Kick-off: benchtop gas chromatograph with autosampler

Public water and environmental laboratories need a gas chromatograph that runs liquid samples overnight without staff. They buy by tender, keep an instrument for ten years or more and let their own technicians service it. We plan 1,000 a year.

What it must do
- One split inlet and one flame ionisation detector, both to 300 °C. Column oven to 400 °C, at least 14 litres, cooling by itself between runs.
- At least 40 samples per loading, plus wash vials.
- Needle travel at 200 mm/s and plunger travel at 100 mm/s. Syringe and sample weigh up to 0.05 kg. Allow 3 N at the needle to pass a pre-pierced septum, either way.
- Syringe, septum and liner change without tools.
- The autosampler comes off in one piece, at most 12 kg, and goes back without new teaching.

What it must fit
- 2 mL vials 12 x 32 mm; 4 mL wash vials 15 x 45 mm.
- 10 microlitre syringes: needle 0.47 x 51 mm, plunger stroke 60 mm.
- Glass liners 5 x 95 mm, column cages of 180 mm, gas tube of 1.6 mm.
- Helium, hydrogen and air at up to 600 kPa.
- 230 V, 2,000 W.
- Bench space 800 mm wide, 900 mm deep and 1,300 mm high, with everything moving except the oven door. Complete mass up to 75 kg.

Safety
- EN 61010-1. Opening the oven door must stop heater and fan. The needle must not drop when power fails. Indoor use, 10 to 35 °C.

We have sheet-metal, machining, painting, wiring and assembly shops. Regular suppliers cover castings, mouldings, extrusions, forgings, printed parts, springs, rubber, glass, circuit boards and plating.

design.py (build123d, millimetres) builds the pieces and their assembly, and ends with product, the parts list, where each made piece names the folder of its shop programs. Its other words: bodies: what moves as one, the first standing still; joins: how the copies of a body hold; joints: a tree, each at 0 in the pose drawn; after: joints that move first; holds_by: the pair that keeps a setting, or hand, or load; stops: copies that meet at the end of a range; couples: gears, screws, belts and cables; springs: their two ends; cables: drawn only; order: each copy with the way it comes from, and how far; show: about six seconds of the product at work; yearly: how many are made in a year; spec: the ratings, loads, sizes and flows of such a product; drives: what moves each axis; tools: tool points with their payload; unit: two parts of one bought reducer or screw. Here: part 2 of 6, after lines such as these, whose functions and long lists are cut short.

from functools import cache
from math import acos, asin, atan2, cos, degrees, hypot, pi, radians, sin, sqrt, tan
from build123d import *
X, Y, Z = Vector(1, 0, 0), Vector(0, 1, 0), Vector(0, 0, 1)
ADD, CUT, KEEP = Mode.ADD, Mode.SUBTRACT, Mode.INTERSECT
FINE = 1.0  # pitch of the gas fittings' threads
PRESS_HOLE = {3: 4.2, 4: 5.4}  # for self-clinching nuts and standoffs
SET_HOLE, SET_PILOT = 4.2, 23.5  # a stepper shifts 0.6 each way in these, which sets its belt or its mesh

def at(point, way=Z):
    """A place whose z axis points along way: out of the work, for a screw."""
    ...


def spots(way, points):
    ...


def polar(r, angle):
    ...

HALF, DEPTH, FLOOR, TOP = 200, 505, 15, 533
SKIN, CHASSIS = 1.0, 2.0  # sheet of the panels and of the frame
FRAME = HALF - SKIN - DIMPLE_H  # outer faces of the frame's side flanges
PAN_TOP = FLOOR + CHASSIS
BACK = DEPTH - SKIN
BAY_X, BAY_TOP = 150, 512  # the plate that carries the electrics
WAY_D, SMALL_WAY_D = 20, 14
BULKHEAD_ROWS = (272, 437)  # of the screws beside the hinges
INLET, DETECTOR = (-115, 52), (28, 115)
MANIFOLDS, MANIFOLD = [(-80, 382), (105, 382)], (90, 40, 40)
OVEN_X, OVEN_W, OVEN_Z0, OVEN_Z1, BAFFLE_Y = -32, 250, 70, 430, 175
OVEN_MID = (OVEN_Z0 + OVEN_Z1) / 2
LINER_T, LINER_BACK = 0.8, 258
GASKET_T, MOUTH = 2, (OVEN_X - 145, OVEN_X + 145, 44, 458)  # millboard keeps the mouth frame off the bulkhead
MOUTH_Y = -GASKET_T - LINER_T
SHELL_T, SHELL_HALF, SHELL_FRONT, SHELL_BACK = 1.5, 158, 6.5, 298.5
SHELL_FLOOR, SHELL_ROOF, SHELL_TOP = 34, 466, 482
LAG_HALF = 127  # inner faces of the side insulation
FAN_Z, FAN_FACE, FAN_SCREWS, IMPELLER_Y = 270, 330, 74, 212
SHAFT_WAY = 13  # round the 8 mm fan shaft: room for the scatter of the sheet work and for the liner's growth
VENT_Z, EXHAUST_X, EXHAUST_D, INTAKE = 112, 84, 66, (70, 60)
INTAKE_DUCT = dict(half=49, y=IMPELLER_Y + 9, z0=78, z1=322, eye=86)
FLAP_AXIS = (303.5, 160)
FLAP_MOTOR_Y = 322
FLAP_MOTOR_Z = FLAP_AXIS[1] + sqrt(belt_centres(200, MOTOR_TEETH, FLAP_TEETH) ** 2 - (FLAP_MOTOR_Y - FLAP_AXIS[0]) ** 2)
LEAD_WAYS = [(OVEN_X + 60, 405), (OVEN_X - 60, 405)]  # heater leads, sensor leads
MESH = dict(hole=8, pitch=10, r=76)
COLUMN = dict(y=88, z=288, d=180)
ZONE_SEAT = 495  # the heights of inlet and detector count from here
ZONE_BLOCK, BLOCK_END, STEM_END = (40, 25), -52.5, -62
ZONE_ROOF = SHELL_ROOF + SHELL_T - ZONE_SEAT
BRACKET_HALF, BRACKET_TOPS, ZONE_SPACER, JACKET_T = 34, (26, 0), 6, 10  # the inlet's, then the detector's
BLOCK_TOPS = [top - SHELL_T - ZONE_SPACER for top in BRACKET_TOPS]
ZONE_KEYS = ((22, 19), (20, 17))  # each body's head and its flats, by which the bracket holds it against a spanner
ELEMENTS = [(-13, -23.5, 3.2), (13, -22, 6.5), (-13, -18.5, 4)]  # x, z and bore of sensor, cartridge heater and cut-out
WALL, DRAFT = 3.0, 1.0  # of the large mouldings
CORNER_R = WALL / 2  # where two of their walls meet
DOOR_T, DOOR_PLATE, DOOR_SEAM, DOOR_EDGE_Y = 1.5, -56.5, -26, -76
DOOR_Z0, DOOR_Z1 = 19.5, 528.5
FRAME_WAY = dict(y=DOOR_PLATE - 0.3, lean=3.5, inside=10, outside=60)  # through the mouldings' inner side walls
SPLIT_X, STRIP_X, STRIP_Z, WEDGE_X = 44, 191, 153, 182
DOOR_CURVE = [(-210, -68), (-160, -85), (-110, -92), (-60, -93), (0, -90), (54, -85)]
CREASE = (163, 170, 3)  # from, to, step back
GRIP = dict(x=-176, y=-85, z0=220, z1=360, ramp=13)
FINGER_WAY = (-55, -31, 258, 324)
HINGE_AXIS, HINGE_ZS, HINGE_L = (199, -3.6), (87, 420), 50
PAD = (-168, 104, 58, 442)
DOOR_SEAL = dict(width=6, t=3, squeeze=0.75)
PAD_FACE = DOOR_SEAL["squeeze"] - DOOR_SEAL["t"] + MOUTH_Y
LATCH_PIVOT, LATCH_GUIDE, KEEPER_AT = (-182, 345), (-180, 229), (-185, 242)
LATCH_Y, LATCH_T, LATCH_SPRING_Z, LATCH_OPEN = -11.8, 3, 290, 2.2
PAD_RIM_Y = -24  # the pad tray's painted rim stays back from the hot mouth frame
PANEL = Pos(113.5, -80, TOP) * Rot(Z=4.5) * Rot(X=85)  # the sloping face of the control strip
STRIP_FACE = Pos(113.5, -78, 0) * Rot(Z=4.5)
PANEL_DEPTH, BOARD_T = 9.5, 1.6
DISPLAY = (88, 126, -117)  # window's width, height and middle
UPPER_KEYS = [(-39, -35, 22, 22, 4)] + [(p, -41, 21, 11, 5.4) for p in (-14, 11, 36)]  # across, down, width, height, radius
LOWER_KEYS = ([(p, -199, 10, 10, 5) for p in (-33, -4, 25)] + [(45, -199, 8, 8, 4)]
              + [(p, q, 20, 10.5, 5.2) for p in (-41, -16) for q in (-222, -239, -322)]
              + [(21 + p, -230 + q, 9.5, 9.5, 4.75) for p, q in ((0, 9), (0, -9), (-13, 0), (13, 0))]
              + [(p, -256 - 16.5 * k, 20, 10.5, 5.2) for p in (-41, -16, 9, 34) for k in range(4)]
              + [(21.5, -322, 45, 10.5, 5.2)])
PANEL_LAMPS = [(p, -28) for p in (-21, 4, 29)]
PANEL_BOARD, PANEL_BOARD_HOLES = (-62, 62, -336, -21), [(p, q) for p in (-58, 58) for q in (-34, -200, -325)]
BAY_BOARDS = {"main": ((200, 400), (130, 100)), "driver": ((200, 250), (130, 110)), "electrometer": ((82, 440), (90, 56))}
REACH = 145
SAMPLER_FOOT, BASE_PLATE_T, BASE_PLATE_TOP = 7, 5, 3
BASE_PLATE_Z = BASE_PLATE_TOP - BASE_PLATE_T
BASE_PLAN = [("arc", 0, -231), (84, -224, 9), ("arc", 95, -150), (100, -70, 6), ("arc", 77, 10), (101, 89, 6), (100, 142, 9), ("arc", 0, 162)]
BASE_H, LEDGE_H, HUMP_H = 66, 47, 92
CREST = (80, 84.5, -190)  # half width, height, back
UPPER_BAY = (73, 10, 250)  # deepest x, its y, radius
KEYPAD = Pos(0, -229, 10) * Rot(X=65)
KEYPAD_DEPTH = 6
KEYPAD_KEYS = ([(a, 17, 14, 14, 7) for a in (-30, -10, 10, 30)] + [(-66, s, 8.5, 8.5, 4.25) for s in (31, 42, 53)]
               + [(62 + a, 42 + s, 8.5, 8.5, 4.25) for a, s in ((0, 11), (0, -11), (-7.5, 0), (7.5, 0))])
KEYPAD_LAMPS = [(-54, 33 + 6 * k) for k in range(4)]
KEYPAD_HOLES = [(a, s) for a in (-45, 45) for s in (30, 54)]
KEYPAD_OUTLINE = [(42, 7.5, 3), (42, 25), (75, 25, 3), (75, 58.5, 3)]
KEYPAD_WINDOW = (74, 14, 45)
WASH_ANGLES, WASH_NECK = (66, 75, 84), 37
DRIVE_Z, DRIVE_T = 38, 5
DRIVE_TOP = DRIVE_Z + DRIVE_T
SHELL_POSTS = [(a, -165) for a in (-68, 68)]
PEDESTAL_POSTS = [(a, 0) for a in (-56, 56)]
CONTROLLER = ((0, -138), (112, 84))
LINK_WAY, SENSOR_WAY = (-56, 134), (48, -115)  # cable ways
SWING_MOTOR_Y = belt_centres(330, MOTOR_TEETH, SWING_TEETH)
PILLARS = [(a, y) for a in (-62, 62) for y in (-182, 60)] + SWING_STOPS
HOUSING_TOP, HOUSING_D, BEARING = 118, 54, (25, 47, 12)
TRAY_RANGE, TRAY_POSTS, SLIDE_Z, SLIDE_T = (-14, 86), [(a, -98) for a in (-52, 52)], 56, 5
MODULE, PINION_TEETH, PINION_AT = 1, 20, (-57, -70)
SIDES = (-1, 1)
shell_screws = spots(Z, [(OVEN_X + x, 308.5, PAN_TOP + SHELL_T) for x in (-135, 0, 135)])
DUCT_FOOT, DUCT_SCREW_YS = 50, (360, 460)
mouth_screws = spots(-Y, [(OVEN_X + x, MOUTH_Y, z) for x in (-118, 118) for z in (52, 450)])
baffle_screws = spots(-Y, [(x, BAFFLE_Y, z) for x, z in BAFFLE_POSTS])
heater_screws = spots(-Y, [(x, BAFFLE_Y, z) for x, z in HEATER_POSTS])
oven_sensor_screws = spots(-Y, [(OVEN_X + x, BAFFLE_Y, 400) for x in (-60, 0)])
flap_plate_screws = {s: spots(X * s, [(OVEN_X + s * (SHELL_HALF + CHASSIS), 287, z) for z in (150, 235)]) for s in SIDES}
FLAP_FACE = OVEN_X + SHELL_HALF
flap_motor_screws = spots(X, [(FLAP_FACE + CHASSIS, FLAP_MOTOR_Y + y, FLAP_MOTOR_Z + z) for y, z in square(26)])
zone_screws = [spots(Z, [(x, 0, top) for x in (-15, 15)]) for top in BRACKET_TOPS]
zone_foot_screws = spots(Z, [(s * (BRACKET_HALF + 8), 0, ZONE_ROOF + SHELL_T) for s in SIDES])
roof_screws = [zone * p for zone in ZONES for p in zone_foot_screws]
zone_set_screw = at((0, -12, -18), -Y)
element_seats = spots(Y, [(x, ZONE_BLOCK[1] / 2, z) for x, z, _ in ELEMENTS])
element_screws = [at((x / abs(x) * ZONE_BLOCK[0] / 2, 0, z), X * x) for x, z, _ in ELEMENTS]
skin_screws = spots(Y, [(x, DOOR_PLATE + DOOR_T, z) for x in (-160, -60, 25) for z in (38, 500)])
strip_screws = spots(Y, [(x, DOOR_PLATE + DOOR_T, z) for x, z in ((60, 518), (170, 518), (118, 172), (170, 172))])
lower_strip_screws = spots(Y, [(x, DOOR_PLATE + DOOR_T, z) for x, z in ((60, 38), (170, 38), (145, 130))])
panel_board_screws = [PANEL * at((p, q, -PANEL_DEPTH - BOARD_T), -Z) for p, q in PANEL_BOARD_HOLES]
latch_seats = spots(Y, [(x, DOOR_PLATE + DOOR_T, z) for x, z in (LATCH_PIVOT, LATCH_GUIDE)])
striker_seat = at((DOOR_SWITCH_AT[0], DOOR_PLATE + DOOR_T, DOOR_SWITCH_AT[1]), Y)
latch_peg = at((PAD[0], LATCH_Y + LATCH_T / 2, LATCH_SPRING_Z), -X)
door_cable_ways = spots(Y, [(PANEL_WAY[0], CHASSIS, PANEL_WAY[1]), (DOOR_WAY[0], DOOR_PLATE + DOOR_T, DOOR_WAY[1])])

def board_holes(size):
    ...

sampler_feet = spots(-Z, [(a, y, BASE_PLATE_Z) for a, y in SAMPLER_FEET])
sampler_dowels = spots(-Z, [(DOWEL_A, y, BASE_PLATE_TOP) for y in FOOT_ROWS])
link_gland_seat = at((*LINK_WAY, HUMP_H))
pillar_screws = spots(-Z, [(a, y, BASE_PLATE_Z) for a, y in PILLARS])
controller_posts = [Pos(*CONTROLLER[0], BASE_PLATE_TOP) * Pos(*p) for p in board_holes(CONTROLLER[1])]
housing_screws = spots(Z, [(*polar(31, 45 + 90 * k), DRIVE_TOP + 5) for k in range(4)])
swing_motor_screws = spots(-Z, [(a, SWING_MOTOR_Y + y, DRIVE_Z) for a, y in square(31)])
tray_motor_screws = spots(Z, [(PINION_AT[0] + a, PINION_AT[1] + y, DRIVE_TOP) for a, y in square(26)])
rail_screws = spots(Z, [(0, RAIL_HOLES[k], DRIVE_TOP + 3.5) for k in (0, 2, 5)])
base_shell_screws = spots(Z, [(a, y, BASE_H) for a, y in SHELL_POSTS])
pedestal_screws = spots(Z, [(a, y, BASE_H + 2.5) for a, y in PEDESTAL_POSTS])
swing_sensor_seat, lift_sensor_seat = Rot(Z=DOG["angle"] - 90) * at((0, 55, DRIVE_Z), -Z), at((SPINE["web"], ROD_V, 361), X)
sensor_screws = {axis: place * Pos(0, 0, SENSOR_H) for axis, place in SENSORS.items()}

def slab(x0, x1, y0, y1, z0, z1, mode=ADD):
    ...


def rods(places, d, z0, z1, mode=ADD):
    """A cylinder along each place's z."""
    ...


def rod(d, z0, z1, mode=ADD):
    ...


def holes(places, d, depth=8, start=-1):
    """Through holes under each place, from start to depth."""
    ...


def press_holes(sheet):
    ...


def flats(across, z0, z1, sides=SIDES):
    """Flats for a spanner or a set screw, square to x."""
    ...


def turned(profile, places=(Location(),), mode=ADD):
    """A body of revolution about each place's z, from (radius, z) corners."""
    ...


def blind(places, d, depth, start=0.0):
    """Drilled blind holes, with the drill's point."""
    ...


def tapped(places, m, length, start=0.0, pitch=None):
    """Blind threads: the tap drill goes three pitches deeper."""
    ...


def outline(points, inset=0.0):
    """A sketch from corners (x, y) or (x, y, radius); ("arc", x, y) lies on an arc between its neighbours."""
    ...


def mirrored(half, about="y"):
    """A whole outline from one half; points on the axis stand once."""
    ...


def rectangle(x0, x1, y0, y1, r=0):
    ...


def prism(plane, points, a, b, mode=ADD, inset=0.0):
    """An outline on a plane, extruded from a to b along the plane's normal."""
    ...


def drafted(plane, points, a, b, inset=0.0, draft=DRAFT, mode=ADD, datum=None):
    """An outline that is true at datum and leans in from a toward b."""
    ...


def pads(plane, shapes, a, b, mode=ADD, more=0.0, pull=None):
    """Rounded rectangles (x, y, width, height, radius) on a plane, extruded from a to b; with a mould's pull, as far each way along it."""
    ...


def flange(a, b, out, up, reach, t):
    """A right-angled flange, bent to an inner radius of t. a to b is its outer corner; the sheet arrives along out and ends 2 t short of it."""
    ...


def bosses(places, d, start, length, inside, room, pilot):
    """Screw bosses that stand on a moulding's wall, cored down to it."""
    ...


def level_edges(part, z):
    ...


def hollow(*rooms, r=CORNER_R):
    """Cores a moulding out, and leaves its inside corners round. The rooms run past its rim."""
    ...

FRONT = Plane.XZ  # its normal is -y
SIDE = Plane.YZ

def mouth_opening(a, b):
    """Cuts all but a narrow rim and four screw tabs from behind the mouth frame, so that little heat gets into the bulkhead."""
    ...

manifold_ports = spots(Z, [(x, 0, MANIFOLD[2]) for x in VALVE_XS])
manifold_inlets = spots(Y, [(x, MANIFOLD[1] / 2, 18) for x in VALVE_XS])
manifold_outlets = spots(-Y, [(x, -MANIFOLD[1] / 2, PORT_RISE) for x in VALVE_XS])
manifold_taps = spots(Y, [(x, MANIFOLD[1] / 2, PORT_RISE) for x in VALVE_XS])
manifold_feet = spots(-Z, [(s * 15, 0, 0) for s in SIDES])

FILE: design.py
@cache
def make_manifold():
    """Three gas ways, each from the back, up the bore in which its valve's nose seals, and out at the front; a transducer taps each between valve and front fitting"""
    w, d, h = MANIFOLD
    with BuildPart() as block:
        slab(-w / 2, w / 2, -d / 2, d / 2, 0, h)
        tapped(manifold_ports, 10, 9, pitch=FINE)
        blind(manifold_ports, 3.2, 24)
        blind(manifold_inlets, 3.2, d / 2)
        blind(manifold_outlets + manifold_taps, 1.6, 15.9)
        tapped(manifold_inlets + manifold_outlets + manifold_taps, 5, 6)
        tapped(manifold_feet, 4, 8)
    return block.part


# ================================================================ oven
def oven_ways(y0, y1):
    """The openings that go through every layer of the oven's back: vents, fan shaft and leads"""
    shapes = [(OVEN_X + s * EXHAUST_X, VENT_Z, EXHAUST_D, EXHAUST_D, EXHAUST_D / 2) for s in SIDES] + [(OVEN_X, VENT_Z, *INTAKE, 4)]
    shapes += [(OVEN_X, FAN_Z, SHAFT_WAY, SHAFT_WAY, SHAFT_WAY / 2)] + [(x, z, 12, 12, 6) for x, z in LEAD_WAYS]
    pads(FRONT, shapes, -y1, -y0, CUT)


def roof_ways(z0, z1, d):
    rods([Pos(*xy) for xy in (INLET, DETECTOR)], d, z0, z1, CUT)


def block_ways(z0, z1, gap):
    pads(Plane.XY, [(*xy, *ZONE_BLOCK, 0) for xy in (INLET, DETECTOR)], z0, z1, CUT, gap)


def make_liner_wall():
    t, half = LINER_T, OVEN_W / 2
    with BuildPart() as wall:
        slab(OVEN_X - half + 2 * t, OVEN_X + half - 2 * t, LINER_BACK - t, LINER_BACK, OVEN_Z0 + t, OVEN_Z1 - t)
        for s in SIDES:
            flange((OVEN_X + s * half, LINER_BACK, OVEN_Z0 + t), (OVEN_X + s * half, LINER_BACK, OVEN_Z1 - t), X * s, -Y, 14, t)
        oven_ways(LINER_BACK - 2, LINER_BACK + 1)
    return wall.part


@cache
def make_liner_side():
    with BuildPart() as side:
        slab(0, LINER_T, -GASKET_T, LINER_BACK - 2 * LINER_T, OVEN_Z0 + LINER_T, OVEN_Z1 - LINER_T)
    return side.part


def lid(z, up, half, y0, y1, reach, t):
    """A plate whose outer face lies at z, with flanges toward up at both sides and the back."""
    slab(OVEN_X - half + 2 * t, OVEN_X + half - 2 * t, y0, y1 - 2 * t, z, z + up * t)
    for s in SIDES:
        flange((OVEN_X + s * half, y0, z), (OVEN_X + s * half, y1 - 3 * t, z), X * s, Z * up, reach, t)
    flange((OVEN_X - half + 4 * t, y1, z), (OVEN_X + half - 4 * t, y1, z), Y, Z * up, reach, t)


def make_liner_roof():
    with BuildPart() as roof:
        lid(OVEN_Z1 + LINER_T, -1, OVEN_W / 2 + 2 * LINER_T, -GASKET_T, LINER_BACK + LINER_T, 14, LINER_T)
        roof_ways(OVEN_Z1 - 1, OVEN_Z1 + 2, 20)
    return roof.part


def make_liner_floor():
    with BuildPart() as floor:
        lid(OVEN_Z0 - LINER_T, 1, OVEN_W / 2 + 2 * LINER_T, -GASKET_T, LINER_BACK + LINER_T, 9, LINER_T)
    return floor.part


def make_intake_duct():
    """Leads room air from the intake to the back of the impeller, where it is sucked in"""
    t, (half, y, z0, z1, eye) = LINER_T, INTAKE_DUCT.values()
    reach = LINER_BACK - t - y
    with BuildPart() as duct:
        slab(OVEN_X - half + 2 * t, OVEN_X + half - 2 * t, y, y + t, z0 + 2 * t, z1 - 2 * t)
        for s, z in zip(SIDES, (z0, z1)):
            flange((OVEN_X + s * half, y, z0 + 3 * t), (OVEN_X + s * half, y, z1 - 3 * t), X * s, Y, reach, t)
            flange((OVEN_X - half + 3 * t, y, z), (OVEN_X + half - 3 * t, y, z), Z * s, Y, reach, t)
        holes([at((OVEN_X, y, FAN_Z), -Y)], eye, 2)
    return duct.part


def make_mouth_frame():
    """Its corners are slit and its screw holes wide, so that it grows with the liner."""
    with BuildPart() as frame:
        prism(FRONT, rectangle(*MOUTH, 2), GASKET_T, -MOUTH_Y)
        slits = [(x, z, 28, 1, 0.5) for x in MOUTH[:2] for z in (OVEN_Z0, OVEN_Z1)]
        slots = [(p.position.X, p.position.Z, 5.6, 6.8, 2.8) for p in mouth_screws]
        pads(FRONT, [(OVEN_X, OVEN_MID, OVEN_W - 2, OVEN_Z1 - OVEN_Z0 - 2, 2), *slits, *slots], 0, 4, CUT)
    return frame.part


def make_mouth_gasket():
    with BuildPart() as gasket:
        prism(FRONT, rectangle(*MOUTH, 2), 0, GASKET_T)
        mouth_opening(-1, GASKET_T + 1)
        holes(mouth_screws, 4.5)
    return gasket.part


def make_shell_tie():
    """Holds the oven shell's front to the bulkhead, as the liner is held."""
    t, z0, z1 = SHELL_T, BULKHEAD_ROWS[0] - 15, BULKHEAD_ROWS[1] + 15
    with BuildPart() as tie:
        slab(FLAP_FACE + 2 * t, BAY_X - 3, CHASSIS, CHASSIS + t, z0, z1)
        flange((FLAP_FACE, CHASSIS, z0), (FLAP_FACE, CHASSIS, z1), -X, Y, 24, t)
        press_holes("Shell tie")
    return tie.part


def make_shell_wall():
    t, z0, half = SHELL_T, PAN_TOP + 2 * SHELL_T, SHELL_HALF - SHELL_T
    with BuildPart() as wall:
        slab(OVEN_X - half + 2 * t, OVEN_X + half - 2 * t, SHELL_BACK - t, SHELL_BACK, z0, SHELL_TOP)
        for s in SIDES:
            for low, high in ((40, 135), (250, 460)):  # the flap plates' screws lie between these
                flange((OVEN_X + s * half, SHELL_BACK, low), (OVEN_X + s * half, SHELL_BACK, high), X * s, -Y, 16, t)
        flange((OVEN_X - 148, SHELL_BACK - t, PAN_TOP), (OVEN_X + 148, SHELL_BACK - t, PAN_TOP), -Z, Y, 19, t)
        oven_ways(SHELL_BACK - 2, SHELL_BACK + 1)
        holes(shell_screws, 4.5, 3)
    return wall.part


@cache
def make_shell_side():
    with BuildPart() as side:
        slab(0, SHELL_T, SHELL_FRONT, SHELL_BACK, PAN_TOP + 4, SHELL_TOP)
        holes([Pos(-FLAP_FACE, 0, 0) * p for p in flap_plate_screws[1]], PRESS_HOLE[3], 5)
    return side.part


def make_shell_roof():
    with BuildPart() as roof:
        lid(SHELL_ROOF, 1, SHELL_HALF - SHELL_T, SHELL_FRONT, SHELL_BACK - SHELL_T, SHELL_TOP - SHELL_ROOF, SHELL_T)
        block_ways(SHELL_ROOF - 1, SHELL_ROOF + 3, 1)
        holes(roof_screws, 3, 4)
    return roof.part


def make_shell_floor():
    with BuildPart() as floor:
        lid(SHELL_FLOOR, -1, SHELL_HALF - SHELL_T, SHELL_FRONT, SHELL_BACK - SHELL_T, SHELL_FLOOR - PAN_TOP, SHELL_T)
    return floor.part


@cache
def make_side_insulation():
    with BuildPart() as board:
        slab(0, SHELL_HALF - SHELL_T - LAG_HALF, SHELL_FRONT, 282, SHELL_FLOOR, SHELL_ROOF)
    return board.part


def make_floor_insulation():
    with BuildPart() as board:
        slab(OVEN_X - LAG_HALF, OVEN_X + LAG_HALF, SHELL_FRONT, SHELL_BACK - SHELL_T, SHELL_FLOOR, OVEN_Z0 - 1)
    return board.part


def make_roof_insulation():
    with BuildPart() as board:
        slab(OVEN_X - LAG_HALF, OVEN_X + LAG_HALF, SHELL_FRONT, SHELL_BACK - SHELL_T, OVEN_Z1 + 1, SHELL_ROOF)
        roof_ways(OVEN_Z1, SHELL_ROOF + 1, 18)
        block_ways(ZONE_SEAT + BLOCK_END - 0.5, SHELL_ROOF + 1, 0.5)
        holes(roof_screws, 5, 6)
    return board.part


def make_rear_insulation():
    with BuildPart() as board:
        slab(OVEN_X - LAG_HALF, OVEN_X + LAG_HALF, LINER_BACK + 1, SHELL_BACK - SHELL_T, OVEN_Z0 - 1, OVEN_Z1 + 1)
        oven_ways(LINER_BACK, SHELL_BACK)
    return board.part


def baffle_mesh():
    """Square holes: the round guard before the fan, and a field in each corner for the air's way back."""
    hole, pitch = MESH["hole"], MESH["pitch"]
    guard = [(pitch * i, FAN_Z + pitch * k) for i in range(-7, 8) for k in range(-7, 8) if hypot(i, k) * pitch < MESH["r"] - 3]
    corners = [(s * (112 - pitch * i), z + up * pitch * k) for s in SIDES for z, up in ((OVEN_Z0 + 13, 1), (OVEN_Z1 - 13, -1)) for i in range(3) for k in range(3 - i)]
    return [(OVEN_X + x, z, hole, hole, 0) for x, z in guard + corners]


def make_baffle():
    with BuildPart() as baffle:
        slab(OVEN_X - 121, OVEN_X + 121, BAFFLE_Y, BAFFLE_Y + LINER_T, OVEN_Z0 + 4, OVEN_Z1 - 4)
        pads(FRONT, baffle_mesh(), -BAFFLE_Y - 2, -BAFFLE_Y + 1, CUT)
        holes(baffle_screws + heater_screws + oven_sensor_screws, 4.5)
    return baffle.part


POST_L = LINER_BACK - 2 * LINER_T - BAFFLE_Y
BAFFLE_POST = [(0, 0), (3.7, 0), (4, 0.3), (4, POST_L - 0.3), (3.7, POST_L), (2, POST_L), (2, POST_L - 8), (1.65, POST_L - 8), (1.65, POST_L - 10), (0, POST_L - 11)]


@cache
def make_baffle_post():
    with BuildPart() as post:
        turned(BAFFLE_POST)
    return post.part


def make_fan_bracket():
    t, half, z0, z1 = CHASSIS, 52, FAN_Z - 45, FAN_Z + 45
    with BuildPart() as bracket:
        slab(OVEN_X - half + 2 * t, OVEN_X + half - 2 * t, FAN_FACE - t, FAN_FACE, z0, z1)
        for s in SIDES:
            flange((OVEN_X + s * half, FAN_FACE, z0), (OVEN_X + s * half, FAN_FACE, z1), X * s, -Y, FAN_FACE - SHELL_BACK - 2 * t, t)
            flange((OVEN_X + s * (half - t), SHELL_BACK, z0), (OVEN_X + s * (half - t), SHELL_BACK, z1), -Y, X * s, 20, t)
        holes([at((OVEN_X, FAN_FACE, FAN_Z), Y)], 30.2, 3)
        press_holes("Fan bracket")
    return bracket.part


def make_impeller():
    t, blades, tip, half = SKIN, 6, 90, 11
    with BuildPart() as impeller:
        with PolarLocations(0, blades):
            Box(tip, 2 * half, t, align=(Align.MIN, Align.CENTER, Align.MAX))
        for k in range(blades):
            along, across = Vector(*polar(1, 60 * k)), Vector(*polar(1, 60 * k + 90))
            corner = across * (half + 2 * t) - Z * t
            flange(corner + along * 50, corner + along * tip, across, Z, 30, t)
        rod(12.1, -2, 1, CUT)
    return impeller.part


HUB_PROFILE = [(4.3, -3), (5.7, -3), (6, -2.7), (6, 0), (10, 0), (10, 15.5), (9.5, 16), (4.3, 16), (4, 15.7), (4, -2.7)]
hub_screw = at((10, 0, 9), X)


def make_impeller_hub():
    with BuildPart() as hub:
        turned(HUB_PROFILE)
        holes([hub_screw], 4, 8)
    return hub.part


FLAP_SHAFT, FLAP_SHAFT_D = (OVEN_X - SHELL_HALF - 5, FLAP_FACE + 20), 7.96


def make_flap_shaft():
    with BuildPart() as shaft:
        rod(FLAP_SHAFT_D, 0, FLAP_SHAFT[1] - FLAP_SHAFT[0])
    return shaft.part


def make_shutter_plate():
    """The intake shutter between the two exhaust shutters, on a common strip"""
    y, z, half = FLAP_AXIS[0] + 4, FLAP_AXIS[1], SHELL_HALF - 1.5
    shapes = [(OVEN_X, z - 2, 2 * half, 10, 1), (OVEN_X, VENT_Z + 6, INTAKE[0] + 8, INTAKE[1] + 20, 5)]
    for s in SIDES:
        shapes += [(OVEN_X + s * EXHAUST_X, VENT_Z, EXHAUST_D + 10, EXHAUST_D + 10, EXHAUST_D / 2 + 5), (OVEN_X + s * EXHAUST_X, z - 15, 36, 24, 0)]
    with BuildPart() as plate:
        pads(FRONT, shapes, -y, -y - SKIN)
    return plate.part


@cache
def make_exhaust_plug():
    with BuildPart() as plug:
        rod(EXHAUST_D + 10, 0, FLAP_AXIS[0] + 4 - SHELL_BACK)
    return plug.part


def make_intake_plug():
    with BuildPart() as plug:
        pads(Plane.XY, [(0, 0, INTAKE[0] + 8, INTAKE[1] + 8, 5)], 0, FLAP_AXIS[0] + 4 - SHELL_BACK)
    return plug.part


@cache
def make_flap_plate():
    """Carries one bush of the flap shaft; the right-hand one also carries the motor"""
    with BuildPart() as plate:
        prism(SIDE, rectangle(278, 344, 140, 245, 4), 0, CHASSIS)
        move = Pos(-FLAP_FACE, 0, 0)
        holes([move * p for p in flap_plate_screws[1]], 3.4)
        holes([move * p for p in flap_motor_screws], SET_HOLE)
        holes([at((CHASSIS, FLAP_MOTOR_Y, FLAP_MOTOR_Z), X)], SET_PILOT)
        holes([at((CHASSIS, *FLAP_AXIS), X)], 10)
    return plate.part


DUCT = (42, 184, SHELL_BACK + 0.5, BACK - 0.5)  # half width, top, front, back


def duct_wall(s):
    """One wall, from the oven to the rear panel, with its foot and a notch for the flap shaft."""
    t, (half, top, y0, y1), (y, z) = SKIN, DUCT, FLAP_AXIS
    slab(s * (half - t), s * half, y0, y1, PAN_TOP + 2 * t, top - 2 * t)
    slab(s * (half - 2 * t), s * (half + t), y0 - 1, y + 9.5, z - 8, z + 7, CUT)
    flange((s * (half - t), y0 + 19, PAN_TOP), (s * (half - t), y1, PAN_TOP), -Z, X * s, 16, t)
    holes(spots(Z, [(s * DUCT_FOOT, screw_y, PAN_TOP + t) for screw_y in DUCT_SCREW_YS]), 4.5, 2)


def make_duct_bridge():
    """Roofs the lane between the exhaust ducts, so that the oven draws room air through the rear panel"""
    half, top, y0, y1 = DUCT
    reach = EXHAUST_X - half + 14
    with BuildPart() as bridge:
        slab(OVEN_X - reach, OVEN_X + reach, y0, y1, top, top + SKIN)
    return bridge.part


@cache
def make_exhaust_duct():
    t, (half, top, y0, y1) = SKIN, DUCT
    with BuildPart() as duct:
        slab(-half + 2 * t, half - t, y0, y1, top - t, top)
        for x, out in ((-half, -X), (half + t, X)):
            flange((x, y0, top), (x, y1, top), out, -Z, 14, t)
        duct_wall(-1)
    return duct.part


@cache
def make_duct_side():
    with BuildPart() as side:
        duct_wall(1)
    return side.part


HANGER_D, HANGER_BEND = 2.5, 4
HANGER_Z = COLUMN["z"] + sqrt((COLUMN["d"] / 2 - 4 - HANGER_D / 2) ** 2 - 40 ** 2)
HANGER_HALF = [(40, COLUMN["y"] - 14, HANGER_Z + 10), (40, COLUMN["y"] - 14, HANGER_Z), (40, COLUMN["y"] + 14, HANGER_Z), (40, COLUMN["y"] + 14, OVEN_Z1 - 12),
               (40, BAFFLE_Y - HANGER_D / 2, OVEN_Z1 - 12)]
HANGER = [(OVEN_X - x, y, z) for x, y, z in HANGER_HALF] + [(OVEN_X + x, y, z) for x, y, z in HANGER_HALF[::-1]]


def make_column_hanger():
    with BuildPart() as hanger:
        with BuildLine() as path:
            FilletPolyline(*HANGER, radius=HANGER_BEND)
        with BuildSketch(Plane(HANGER[0], z_dir=-Z)):
            Circle(HANGER_D / 2)
        sweep(path=path.wire())
    return hanger.part


# ================================================================ inlet and detector, each about its seat
def zone_bracket(k):
    """A hat from which the heater block hangs on ceramic spacers; its hole keys the body's flats."""
    t, half, y, top, (d, across) = SHELL_T, BRACKET_HALF, 25, BRACKET_TOPS[k], ZONE_KEYS[k]
    with BuildPart() as key:
        rod(d + 0.4, top - 3, top + 1)
        flats(across + 0.2, top - 3, top + 1)
    with BuildPart() as bracket:
        slab(-half + 2 * t, half - 2 * t, -y, y, top - t, top)
        for s in SIDES:
            flange((s * half, -y, top), (s * half, y, top), X * s, -Z, top - ZONE_ROOF - 2 * t, t)
            flange((s * (half - t), -y, ZONE_ROOF), (s * (half - t), y, ZONE_ROOF), -Z, X * s, 16, t)
        add(key.part, mode=CUT)
        holes(zone_screws[k] + zone_foot_screws, 3.4, 3)
    return bracket.part


def make_inlet_bracket():
    return zone_bracket(0)


def make_zone_bracket():
    return zone_bracket(1)


def heater_block(k):
    """It heats the stem from the column adapter up; the inlet's reaches past the needle's tip."""
    (w, d), top = ZONE_BLOCK, BLOCK_TOPS[k]
    with BuildPart() as block:
        slab(-w / 2, w / 2, -d / 2, d / 2, BLOCK_END, top)
        rod(12.1, top + 1, BLOCK_END - 1, CUT)
        for seat, (*_, bore) in zip(element_seats, ELEMENTS):
            holes([seat], bore, d + 1)
        tapped(zone_screws[k], 3, 6, SHELL_T + ZONE_SPACER)
        holes([zone_set_screw], 4, 9)
        holes(element_screws, 3, 7.3)
    return block.part


def make_inlet_block():
    return heater_block(0)


def make_heater_block():
    return heater_block(1)


def zone_jacket(k):
    """Insulates the block between the oven's roof and the bracket; the leads leave at its back."""
    (w, d), top = ZONE_BLOCK, BRACKET_TOPS[k] - SHELL_T
    with BuildPart() as jacket:
        for more, mode in ((0.5 + JACKET_T, ADD), (0.5, CUT)):
            pads(Plane.XY, [(0, 0, w, d, 0)], ZONE_ROOF, top, mode, more)
        holes(element_seats, 6, 0, -JACKET_T - 1)
    return jacket.part


SEAL_T = 1  # the soft seal under each stem
SEAL_SEAT = STEM_END - SEAL_T
ZONE_STEM = [(3.1, STEM_END), (4, STEM_END), (4, STEM_END + 0.5), (5.25, STEM_END + 0.5), (5.25, STEM_END + 2.8), (6, STEM_END + 3.55)]  # a narrow sealing land, then M12 x 1 into the column adapter
# The liner stands on the seal. Its O-ring lies in a gland at the top, between the split port and the cup, and a thin neck keeps the block's heat from it.
HEAD_Z, GLAND_Z, GLAND_DEEP, INLET_TOP, TUBE_SLOT = 23.5, 31, 1.5, 43, (3, 33)
INLET_BODY = ZONE_STEM + [(6, BLOCK_TOPS[0]), (7, BLOCK_TOPS[0]), (7, HEAD_Z - 4), (4.25, HEAD_Z - 4), (4.25, HEAD_Z), (10.5, HEAD_Z), (11, HEAD_Z + 0.5), (11, 33), (8.25, 33), (8.25, 35), (9, 35),
                          (9, INLET_TOP - 0.75), (8.25, INLET_TOP), (7, INLET_TOP), (6.55, INLET_TOP - 0.45), (6.55, GLAND_Z), (4.8, GLAND_Z), (4.8, GLAND_Z - GLAND_DEEP), (3.1, GLAND_Z - GLAND_DEEP)]
DETECTOR_BASE = ZONE_STEM + [(6, BLOCK_TOPS[1]), (7, BLOCK_TOPS[1]), (7, -2.5), (9.5, -2.5), (10, -2), (10, 6), (7.25, 6), (7.25, 8), (8, 8), (8, 13.25), (7.25, 14), (3, 14), (3, 6), (2.5, 6), (2.5, -23.65), (3.1, -24)]
ADAPTER_TOP, ADAPTER_END, FERRULE_L = BLOCK_END - 0.5, -85, 2.5
FERRULE_SEAT = [(1, ADAPTER_END + 0.8 / tan(radians(30))), (1.8, ADAPTER_END)]  # a 60 degree cone
COLUMN_ADAPTER = FERRULE_SEAT + [(2.25, ADAPTER_END), (3, ADAPTER_END + 0.75), (3, -78), (2.25, -78), (2.25, -76), (7.5, -76), (8, -75.5), (8, ADAPTER_TOP - 0.5), (7.5, ADAPTER_TOP), (6, ADAPTER_TOP),
                                 (6, SEAL_SEAT + 2), (5.5, SEAL_SEAT + 2), (5.5, SEAL_SEAT), (1.25, SEAL_SEAT), (1.25, -70), (1, -70.1)]
# The cup drops in without turning, with its two tubes in the body's slot; the liner nut draws it down on the O-ring by hand.
LINER_L, CUP_ROOM, CUP_COLLAR, SEPTUM_Z, NUT_TOP = 95, 35.2, 46, 53, 58
CUP_STOP = STEM_END + LINER_L + 0.5  # keeps the liner down
SEPTUM_CUP = [(2.8, GLAND_Z), (6.2, GLAND_Z), (6.5, GLAND_Z + 0.3), (6.5, INLET_TOP + 0.5), (8.2, INLET_TOP + 0.5), (8.2, CUP_COLLAR), (5.25, CUP_COLLAR), (5.25, 48), (6, 48), (6, SEPTUM_Z - 0.75), (5.25, SEPTUM_Z),
              (1.25, SEPTUM_Z), (1.25, CUP_ROOM), (2, CUP_ROOM), (2, CUP_STOP), (2.8, CUP_STOP)]
LINER_NUT = [(9, 38.2), (10.2, 38.2), (10.5, 38.5), (10.5, 48), (14, 48), (14, 49.2), (6.1, 49.2), (6.1, CUP_COLLAR), (8.5, CUP_COLLAR), (8.5, CUP_COLLAR - 1.6), (9, CUP_COLLAR - 1.6)]
# Its cone centres the guide bush, and its funnel leads the needle.
SEPTUM_NUT = [(6, 49.6), (7.5, 49.6), (7.5, NUT_TOP - 1.5), (6, NUT_TOP), (2.5, NUT_TOP), (0.5, NUT_TOP - 2), (0.5, SEPTUM_Z + 2.5), (5.5, SEPTUM_Z + 2.5), (5.5, SEPTUM_Z + 0.9), (6, SEPTUM_Z + 0.9)]
JET = [(1, 7), (2.25, 7), (3, 7.75), (3, 12), (2.25, 12), (2.25, 14), (4, 14), (4, 16.5), (2, 16.5), (2, 20), (1, 22), (0.25, 22), (0.25, 19.45), (1, 19)]
DETECTOR_TOWER = [(8, 6), (10.5, 6), (11, 6.5), (11, 37.5), (10.5, 38), (6, 38), (6, 52.5), (5.5, 53), (4.5, 53), (4.5, 30.5), (7.5, 30.5), (7.5, 15), (8, 15)]
INSULATOR, INSULATOR_ZS = (7, 14.8, 2.7), (23.5, 27.8)  # an alumina ring under the feedthrough's pin, and one over it
COLLECTOR = [(2.5, 21.5), (4.5, 21.5), (4.5, 23.5), (3.45, 23.5), (3.45, 30), (3.2, 30.5), (2.5, 30.5)]
FLATS = {"adapter": (14, -76, -68), "inlet": (ZONE_KEYS[0][1], HEAD_Z - 0.5, 33), "detector": (ZONE_KEYS[1][1], -3, 6), "jet": (7, 14, 16.5)}  # across, from, to
carrier_port, purge_port, split_port = spots(Y, [(0, 6.5, 34.2), (0, 6.5, 36.9), (0, 11, 27.7)])
hydrogen_port, air_port, air_riser = at((0, 10, 3), Y), at((0, -10, 3), -Y), Pos(0, -5.5, 14)
igniter_port, signal_port = at((0, 11, 33.5), Y), at((11, 0, 27), X)  # the igniter lies downstream of the jet


def revolved(profile, *drilled, milled=None):
    """A turned piece with cross holes (places, diameter, depth) and milled flats."""
    with BuildPart() as piece:
        turned(profile)
        if milled:
            flats(*milled)
        for places, d, depth in drilled:
            holes(places, d, depth)
    return piece.part


def make_inlet_body():
    width, floor = TUBE_SLOT
    with BuildPart() as body:
        add(revolved(INLET_BODY, ([split_port], 1.6, 9), milled=FLATS["inlet"]))
        slab(-width / 2, width / 2, 0, 12, floor, INLET_TOP + 1, CUT)
    return body.part


def make_septum_cup():
    return revolved(SEPTUM_CUP, ([carrier_port, purge_port], 1.6, 6.2))


def make_liner_nut():
    return revolved(LINER_NUT)


def make_septum_nut():
    return revolved(SEPTUM_NUT)


@cache
def make_column_adapter():
    return revolved(COLUMN_ADAPTER, milled=FLATS["adapter"])


def make_detector_base():
    with BuildPart() as base:
        add(revolved(DETECTOR_BASE, ([hydrogen_port], 1.6, 9), milled=FLATS["detector"]))
        blind([air_port], 1.6, 5)
        blind([air_riser], 1.6, 11.5)
    return base.part


def make_jet():
    return revolved(JET, milled=FLATS["jet"])


def make_detector_tower():
    return revolved(DETECTOR_TOWER, ([signal_port], 4, 5), ([igniter_port], 4, 8))


def make_collector():
    return revolved(COLLECTOR, ([signal_port], 1.6, 10))


# ================================================================ door
def make_door_frame():
    t, y, x0, x1 = DOOR_T, DOOR_PLATE, -FRAME, HALF - DOOR_T
    with BuildPart() as frame:
        slab(x0 + 2 * t, x1 - 2 * t, y, y + t, DOOR_Z0 + 2 * t, DOOR_Z1 - 2 * t)
        flange((x0, y, DOOR_Z0 + 3 * t), (x0, y, DOOR_Z1 - 3 * t), -X, Y, -y - 1.5, t)
        flange((x1, y, DOOR_Z0 + 3 * t), (x1, y, DOOR_Z1 - 3 * t), X, Y, 22, t)
        for z, out in ((DOOR_Z0, -Z), (DOOR_Z1, Z)):
            flange((x0 + 3 * t, y, z), (x1 - 4 * t, y, z), out, Y, -y - 2.5, t)
        pads(SIDE, [(-39.5, 291, 17, 50, 3)], x0 - 1, x0 + 2, CUT)  # the finger's way to the latch
        holes(door_cable_ways[1:], SMALL_WAY_D, 2)
        holes(skin_screws + strip_screws + lower_strip_screws, 4, 2)
        holes([*latch_seats, striker_seat], 3.4, 2)
    return frame.part


def make_door_edge():
    t, top = DOOR_T, TOP - 0.5
    with BuildPart() as edge:
        slab(HALF - t, HALF, DOOR_EDGE_Y + 2 * t, -1.5, FLOOR, top)
        flange((HALF, DOOR_EDGE_Y, FLOOR), (HALF, DOOR_EDGE_Y, top), -Y, -X, HALF - STRIP_X - 0.5, t)
        for z in HINGE_ZS:
            slab(HALF - 3, HALF + 1, -7.8, 0, z - HINGE_L / 2 - 8, z + HINGE_L / 2 + 1, CUT)
    return edge.part


def make_pad_tray():
    t, y, (x0, x1, z0, z1) = DOOR_T, DOOR_PLATE + DOOR_T, PAD
    with BuildPart() as tray:
        slab(x0 + 2 * t, x1 - 2 * t, y, y + t, z0 + 2 * t, z1 - 2 * t)
        for x, out in ((x0, -X), (x1, X)):
            flange((x, y, z0 + 3 * t), (x, y, z1 - 3 * t), out, Y, PAD_RIM_Y - y, t)
        for z, out in ((z0, -Z), (z1, Z)):
            flange((x0 + 3 * t, y, z), (x1 - 3 * t, y, z), out, Y, PAD_RIM_Y - y, t)
        prism(SIDE, rectangle(PAD_RIM_Y - 5, latch_peg.position.Y + 4.3, LATCH_SPRING_Z - 10, LATCH_SPRING_Z + 10, 4), x0, x0 + t)  # the latch spring's seat
        holes([latch_peg], 3, 2)
    return tray.part


def make_door_pad():
    x0, x1, z0, z1 = PAD
    with BuildPart() as pad:
        slab(x0 + 3, x1 - 3, DOOR_PLATE + 2 * DOOR_T, PAD_FACE, z0 + 3, z1 - 3)
        fillet(pad.faces().sort_by(Axis.Y)[-1].edges(), 3)
        holes([latch_peg], 6, 6)
    return pad.part


def make_door_seal():
    """Drawn at its free thickness; the latch squeezes it by a quarter"""
    w, h, width = OVEN_W - 2, OVEN_Z1 - OVEN_Z0 - 2, DOOR_SEAL["width"]
    with BuildPart() as seal:
        for more, mode in ((width, ADD), (0, CUT)):
            pads(FRONT, [(OVEN_X, OVEN_MID, w, h, 2)], -PAD_FACE, -PAD_FACE - DOOR_SEAL["t"], mode, more)
    return seal.part


def door_box(x0, x1, z0, z1, wall, mode, back=DOOR_SEAM):
    """The drafted sides of a door moulding; a room runs past the rim."""
    drafted(FRONT, rectangle(x0, x1, z0, z1), -back - 2 * bool(wall) * (back == DOOR_SEAM), 125, wall, mode=mode, datum=-DOOR_SEAM)


@cache
def frame_room(z0, z1, *sides):
    """Where the door frame passes through a moulding's inner side walls, each at (x, way out). The openings' edges lean, so the mould shuts on a slope"""
    way = FRAME_WAY
    inset = WALL + (DOOR_SEAM - way["y"]) * tan(radians(DRAFT))
    with BuildPart() as room:
        if len(sides) > 1:
            door_box(sides[0][0], sides[1][0], z0, z1, WALL, ADD)
            slab(-300, 300, way["y"], -200, -50, 600, CUT)
        for x, out in sides:
            drafted(FRONT, rectangle(*sorted((x - out * way["inside"], x + out * way["outside"])), z0, z1), -DOOR_SEAM - 2, -way["y"], inset, way["lean"], datum=-way["y"])
    return room.part


@cache
def skin_blocks(wall=0.0):
    """The door skin's bowed front, and the grip that stands on it."""
    low, high, step = CREASE
    g, faces = GRIP, []
    for z, back in ((0, 0), (low + wall / 3, 0), (high + wall / 3, step), (TOP + 10, step)):
        curve = [(x, y + back + wall) for x, y in DOOR_CURVE]
        with BuildSketch(Plane.XY.offset(z)) as section:
            with BuildLine():
                Spline(*curve)
                Polyline(curve[-1], (curve[-1][0], 0), (curve[0][0], 0), curve[0])
            make_face()
        faces.append(section.sketch)
    with BuildPart() as front:
        loft(faces, ruled=True)
        door_box(-HALF, SPLIT_X, FLOOR, TOP - 0.5, wall, KEEP)
    with BuildPart() as grip:
        rows = ((-62, g["x"] + 5, g["z0"] - 8, g["z1"] + 8), (g["y"] + wall, g["x"], g["z0"] + g["ramp"], g["z1"] - g["ramp"]))
        loft([FRONT.offset(-y) * outline(rectangle(-215, x, z0, z1), wall) for y, x, z0, z1 in rows], ruled=True)
        door_box(-HALF, SPLIT_X, FLOOR, TOP - 0.5, wall, KEEP)
    return front.part, grip.part

@cache
def skin_body(wall=0.0):
    with BuildPart() as body:
        add(skin_blocks(wall))
    return body.part


SKIN_ROOM = (FLOOR, TOP - 0.5, (SPLIT_X, 1))
STRIP_ROOM = (STRIP_Z - FRAME_WAY["outside"], TOP - 0.5, (SPLIT_X, -1), (STRIP_X, 1))
LOWER_STRIP_ROOM = (FLOOR, STRIP_Z + FRAME_WAY["outside"], (SPLIT_X, -1), (STRIP_X, 1))


@cache
def finger_way():
    with BuildPart() as way:
        prism(SIDE, rectangle(*FINGER_WAY, 4), -300, -HALF + 6)
    return way.part


skin_pinhole = at((-HALF, -48, 237), -X)


def make_door_skin(drilled=True):
    with BuildPart() as skin:
        add(skin_body())
        fillet(skin.edges().filter_by_position(Axis.Z, GRIP["z0"] - 8, GRIP["z1"] + 8).filter_by(Edge.is_interior), CORNER_R)
        hollow(*skin_blocks(WALL))
        add([frame_room(*SKIN_ROOM), finger_way()], mode=CUT)
        bosses(skin_screws, 7, DOOR_T, 40, skin_body(WALL / 2), skin_body(WALL), 2.8)
        if drilled:
            holes([skin_pinhole], 4, WALL + 2)
    return skin.part


def strip_backing(wall):
    prism(Plane(STRIP_FACE), rectangle(-100, 100, wall, 90), 0, TOP + 20)


@cache
def strip_blocks(wall=0.0):
    """The control strip's backing, and the wedge that stands on it."""
    with BuildPart() as backing:
        strip_backing(wall)
        door_box(SPLIT_X + 0.5, STRIP_X, STRIP_Z, TOP - 0.5, wall, KEEP)
    with BuildPart() as wedge:
        prism(Plane(PANEL * SIDE.location), [(20, 0), (-348, 0, 6), (-380, -41), (-380, -80), (20, -80)], -100, 100, inset=wall)
        door_box(SPLIT_X + 0.5, WEDGE_X + 1, STRIP_Z, TOP - 0.5, wall, KEEP)
    return backing.part, wedge.part


@cache
def strip_body(wall=0.0):
    with BuildPart() as body:
        add(strip_blocks(wall))
    return body.part


def make_control_strip(drilled=True):
    face, (w, h, q) = Plane(PANEL), DISPLAY
    with BuildPart() as posts:  # for the panel board, along the mould's pull
        for place in panel_board_screws:
            turned([(0, -2), (3, -2), (3.2, 12), (0, 12)], [at(place.position, -Y)])
        prism(face, rectangle(-80, 80, -400, 0), -PANEL_DEPTH, -WALL / 2, KEEP)
    with BuildPart() as strip:
        add(strip_body())
        fillet(strip.edges().filter_by(Edge.is_interior), CORNER_R)
        hollow(*strip_blocks(WALL))
        add(frame_room(*STRIP_ROOM), mode=CUT)
        bosses(strip_screws, 7, DOOR_T, 50, strip_body(WALL / 2), strip_body(WALL), 2.8)
        add(posts.part)
        pads(face, [(0, q, w, h, 1)] + [(p, s, 2.8, 2.8, 1.4) for p, s in PANEL_LAMPS], -WALL / 2, 1, CUT, pull=-Y)
        loft([face.offset(n) * outline(rectangle(-w / 2 - m, w / 2 + m, q - h / 2 - k, q + h / 2 + k, 1)) for n, m, k in ((-1.7, -0.5, -0.3), (0.5, 8.5, 5))], ruled=True, mode=CUT)
        pads(face, UPPER_KEYS + LOWER_KEYS, -WALL / 2, 1, CUT, 0.45, pull=-Y)
        if drilled:
            blind(panel_board_screws, 2.3, 7, BOARD_T)
    return strip.part


@cache
def lower_strip_body(wall=0.0):
    with BuildPart() as body:
        strip_backing(wall)
        door_box(SPLIT_X + 0.5, STRIP_X, FLOOR, STRIP_Z - 0.5, wall, KEEP)
    return body.part


def make_lower_strip():
    with BuildPart() as strip:
        add(lower_strip_body())
        hollow(lower_strip_body(WALL))
        add(frame_room(*LOWER_STRIP_ROOM), mode=CUT)
        bosses(lower_strip_screws, 7, DOOR_T, 40, lower_strip_body(WALL / 2), lower_strip_body(WALL), 2.8)
    return strip.part


def key_mat(border, keys, lamps, top, depth, proud, openings=()):
    """A silicone web at top with its keys, on a rim that stands on the board at depth."""
    with BuildPart() as mat:
        prism(Plane.XY, border, depth, top)
        prism(Plane.XY, border, depth - 1, top - 1.2, CUT, inset=1.5)
        pads(Plane.XY, keys, top, proud)
        fillet(mat.edges().group_by(Axis.Z)[-1], 0.8)
        if lamps:
            rods([Pos(*p) for p in lamps], 2, top, proud - 2)
        if openings:
            pads(Plane.XY, openings, depth - 1, top + 1, CUT)
    return mat.part


UPPER_MAT, LOWER_MAT = rectangle(-53, 50, -49.5, -21.5, 3), rectangle(-54, 53, -332, -190, 3)


def make_upper_key_mat():
    return key_mat(UPPER_MAT, UPPER_KEYS, PANEL_LAMPS, -WALL, -PANEL_DEPTH, 2)


def make_lower_key_mat():
    return key_mat(LOWER_MAT, LOWER_KEYS, [], -WALL, -PANEL_DEPTH, 2)


def bare_board(border, screw_holes, d=3.2):
    with BuildPart() as board:
        prism(Plane.XY, border, 0, BOARD_T)
        rods([Pos(*p) for p in screw_holes], d, -1, 3, CUT)
    return board.part


def centred(size, r=2):
    return rectangle(-size[0] / 2, size[0] / 2, -size[1] / 2, size[1] / 2, r)


def make_panel_board():
    return bare_board(rectangle(*PANEL_BOARD, 2), PANEL_BOARD_HOLES)


def plain_board(size):
    return bare_board(centred(size), board_holes(size))


def make_main_board():
    return plain_board(BAY_BOARDS["main"][1])


def make_driver_board():
    return plain_board(BAY_BOARDS["driver"][1])


def make_electrometer_board():
    return plain_board(BAY_BOARDS["electrometer"][1])


def make_latch_lever():
    """It lies behind the keeper's head, and is held on both sides of it by the posts; the paddle is pushed through the door's left edge"""
    (x, z), (gx, gz), (kx, kz), s = LATCH_PIVOT, LATCH_GUIDE, KEEPER_AT, LATCH_SPRING_Z
    edge, catch, stroke = x - 6, kx + 2.6, (z - gz) * sin(radians(LATCH_OPEN))
    shape = [(edge, z + 7, 3), (x + 6, z + 7, 3), (x + 6, z - 10), (x + 3, z - 20), (x + 3, s + 2.75), (x + 7, s + 2.75), (x + 7, s - 2.75), (x + 3, s - 2.75), (x + 3, s - 12),
             (x + 8.5, s - 28), (x + 8.5, gz - 6.5, 3), (gx - 11, gz - 6.5, 3), (gx - 11, kz - 6.5, 2), (catch, kz - 6.5, 1), (catch, kz + 8), (edge, s - 32)]
    with BuildPart() as lever:
        prism(FRONT, shape, -LATCH_Y, -LATCH_Y - LATCH_T)
        flange((edge - 2 * LATCH_T, LATCH_Y + LATCH_T, s - 28), (edge - 2 * LATCH_T, LATCH_Y + LATCH_T, s + 30), -X, -Y, 45, LATCH_T)
        holes([at((x, LATCH_Y, z), -Y)], 6.2, 4)
        pads(FRONT, [(gx + (0.5 - stroke) / 2, gz, 6.7 + stroke, 6.4, 3.2)], 1 - LATCH_Y, -LATCH_Y - LATCH_T - 1, CUT)
    return lever.part


LATCH_POST_L = LATCH_Y - DOOR_PLATE - DOOR_T
LATCH_GROOVE = LATCH_POST_L + LATCH_T + 0.3
LATCH_POST = [(0, -5), (1.1, -5), (1.5, -4.6), (1.5, -1.1), (1.1, -1.1), (1.1, 0), (4.5, 0), (5, 0.5), (5, LATCH_POST_L), (3, LATCH_POST_L), (3, LATCH_GROOVE), (2.5, LATCH_GROOVE),
              (2.5, LATCH_GROOVE + 0.8), (3, LATCH_GROOVE + 0.8), (3, LATCH_GROOVE + 2.3), (2.6, LATCH_GROOVE + 2.7), (0, LATCH_GROOVE + 2.7)]
KEEPER = [(0, -6), (1.5, -6), (2, -5.5), (2, -1.6), (1.5, -1.6), (1.5, 0), (4.5, 0), (4.5, 4), (2.5, 4), (2.5, 0.1 - LATCH_Y), (4.5, 0.1 - LATCH_Y), (4.5, 1 - LATCH_Y), (1.5, 8 - LATCH_Y), (0, 8 - LATCH_Y)]
LATCH_SPRING = dict(wire=0.6, outer=8, active_coils=8, free_length=20, fitted_length=PAD[0] - LATCH_PIVOT[0] - 3)


@cache
def make_latch_post():
    return revolved(LATCH_POST)


def make_keeper():
    return revolved(KEEPER)


def coil_spring(wire, outer, fitted_length, **_):
    with BuildPart() as spring:
        rod(outer, 0, fitted_length)
        rod(outer - 2 * wire, -1, fitted_length + 1, CUT)
    return spring.part


def make_latch_spring():
    return coil_spring(**LATCH_SPRING)


# ================================================================ sampler base
def crest_arch(more=0.0):
    half, top, _ = CREST
    return [(-half, 40), (half, 40), (half, BASE_H + more), ("arc", 0, top + more), (-half, BASE_H + more)]


WASH_PLACES = [Pos(*polar(REACH, a), HUMP_H) for a in WASH_ANGLES]


@cache
def base_body(wall=0.0):
    x, y, r = UPPER_BAY
    with BuildPart() as crest:
        prism(FRONT, crest_arch(0.5), 150, 250, inset=wall)
        prism(SIDE, [(-260, 30), (CREST[2] + 8, 30), (CREST[2] + 8, BASE_H), (CREST[2], BASE_H, CORNER_R), (CREST[2] - 1, 100), (-260, 100)], -100, 100, KEEP, wall)
    with BuildPart() as hump:  # over the swing motor, with the wash station at its back
        drafted(Plane.XY, rectangle(-78, 78, 75, 180, 10), 50, HUMP_H - wall, wall, 3, datum=BASE_H)
        if wall < WALL:
            fillet(hump.edges().group_by(Axis.Z)[-1], 4 - wall)
    with BuildPart() as body:
        slab(-120, 120, -250, 200, -5, BASE_H - wall)
        add([crest.part, hump.part])
        drafted(Plane.XY, mirrored(BASE_PLAN), -2 * bool(wall), 100, wall, 1.5, KEEP, datum=0)
        prism(Plane(KEYPAD), rectangle(-120, 120, -30, 120), -wall, 60, CUT)
        turned([(0, LEDGE_H - wall), (r + wall, LEDGE_H - wall), (r + wall + 0.7, BASE_H + 1), (0, BASE_H + 1)], [Pos(s * (x + r + 0.5), y) for s in SIDES], CUT)
    return body.part


@cache
def keypad_way():
    with BuildPart() as way:
        prism(FRONT, mirrored([(44, 12, 3), (44, 28, 2), (77, 28, 3), (77, 61, 3), (60, 64.5, 10)]), 195, 300)
    return way.part


def base_room():
    """The base shell's hollow, with its corners round"""
    with BuildPart() as room:
        add(base_body(WALL))
        between = lambda y0, y1, z0, z1: room.edges().filter_by_position(Axis.Y, y0, y1).filter_by_position(Axis.Z, z0, z1)
        outer = lambda top: level_edges(room, top - WALL).filter_by(Edge.is_interior, reverse=True)
        fillet(between(-250, CREST[2], BASE_H + 2, HUMP_H), CORNER_R / 3)  # the crest is too narrow for more
        keypad_flanks, hump_back = between(-250, CREST[2], 20, LEDGE_H), between(BASE_PLAN[-2][1], 200, BASE_H, HUMP_H - 2 * WALL)
        fillet(keypad_flanks.filter_by(GeomType.ELLIPSE) + outer(BASE_H) + hump_back + level_edges(room, HUMP_H - WALL), CORNER_R)
        fillet(outer(LEDGE_H), CORNER_R)
    return room.part


def make_base_shell():
    with BuildPart() as shell:
        add(base_body())
        fillet(level_edges(shell, BASE_H).filter_by_position(Axis.Y, 0, 200).filter_by(Edge.is_interior), CORNER_R)
        fillet(level_edges(shell, LEDGE_H).filter_by(Edge.is_interior), CORNER_R)
        add([base_room(), keypad_way()], mode=CUT)
        slots = [(a, y - sum(TRAY_RANGE) / 2, 10, TRAY_RANGE[1] - TRAY_RANGE[0] + 10, 5) for a, y in TRAY_POSTS]
        pads(Plane.XY, slots + [(0, 0, 60, 60, 30)], BASE_H - 5, BASE_H + 0.01, CUT)
        holes(base_shell_screws + pedestal_screws, 4.5, 7)
        holes(WASH_PLACES, 15.2, 4)
        holes([link_gland_seat], 16.2, 4)
    return shell.part


def make_keypad_bezel():
    w, h, s = KEYPAD_WINDOW
    posts = [Pos(a, k, -KEYPAD_DEPTH) * Rot(X=180) for a, k in KEYPAD_HOLES]
    with BuildPart() as bezel:
        prism(Plane.XY, mirrored([("arc", 0, -1), (78, 15, 8), (80, 61, 5), ("arc", 0, 80)]), 0, 2)
        turned([(0, 0), (2.4, 0), (2.55, -KEYPAD_DEPTH), (0, -KEYPAD_DEPTH)], posts)
        holes(posts, 1.8, KEYPAD_DEPTH)
        pads(Plane.XY, KEYPAD_KEYS, -1, 3, CUT, 0.35)
        pads(Plane.XY, [(0, s, w, h, 1)] + [(a, k, 2.5, 2.5, 1.25) for a, k in KEYPAD_LAMPS], -1, 3, CUT)
        loft([Plane.XY.offset(n) * outline(rectangle(-w / 2 - m, w / 2 + m, s - h / 2 - m, s + h / 2 + m, 1)) for n, m in ((1, -0.5), (2.1, 7))], ruled=True, mode=CUT)
    return bezel.part


def make_keypad_mat():
    openings = [(0, KEYPAD_WINDOW[2], 81, 21, 1)] + [(a, s, 5.6, 5.6, 2.8) for a, s in KEYPAD_HOLES]
    return key_mat(mirrored(KEYPAD_OUTLINE), KEYPAD_KEYS, KEYPAD_LAMPS, 0, -KEYPAD_DEPTH, 3.6, openings)


def make_keypad_board():
    return bare_board(mirrored(KEYPAD_OUTLINE), KEYPAD_HOLES, 2.7)


def make_controller_board():
    return plain_board(CONTROLLER[1])


def make_base_plate():
    with BuildPart() as plate:
        prism(Plane.XY, mirrored(BASE_PLAN), BASE_PLATE_Z, BASE_PLATE_TOP, inset=WALL + 0.6)
        holes(sampler_feet, 4)
        holes(sampler_dowels, 5, 1, -BASE_PLATE_T - 1)
        holes(pillar_screws, 4.5)
        holes(controller_posts, 3)
    return plate.part


def make_drive_plate():
    top = lambda points: [Pos(a, y, DRIVE_TOP) for a, y in points]
    with BuildPart() as plate:
        prism(Plane.XY, mirrored([(74, -192, 6), (80, -100, 10), (80, -55, 10), (68, -25, 10), (68, 70, 10), (28, 128, 6)]), DRIVE_Z, DRIVE_TOP)
        holes(top([(0, 0)]), HOUSING_D + 0.2)
        holes(top([(0, SWING_MOTOR_Y), PINION_AT]), SET_PILOT)
        holes(top([SENSOR_WAY]), 16)
        holes(swing_motor_screws + tray_motor_screws, SET_HOLE)
        holes(top(SHELL_POSTS + PEDESTAL_POSTS + PILLARS), 4)
        holes(housing_screws + rail_screws + [sensor_screws["tray"], swing_sensor_seat], 3, 13)
    return plate.part


def bearing_housing_profile():
    seat, body, z0, z1, w = BEARING[1] / 2 - 0.01, HOUSING_D / 2, DRIVE_Z, HOUSING_TOP, BEARING[2]
    return [(seat + 0.5, z0), (body - 0.5, z0), (body, z0 + 0.5), (body, DRIVE_TOP), (35, DRIVE_TOP), (35, DRIVE_TOP + 5), (body, DRIVE_TOP + 5), (body, z1 - 0.5), (body - 0.5, z1),
            (seat + 0.5, z1), (seat, z1 - 0.5), (seat, z1 - w), (seat - 2.5, z1 - w), (seat - 2.5, z0 + w), (seat, z0 + w), (seat, z0 + 0.5)]


def make_bearing_housing():
    return revolved(bearing_housing_profile(), (housing_screws, 3.4, 6))
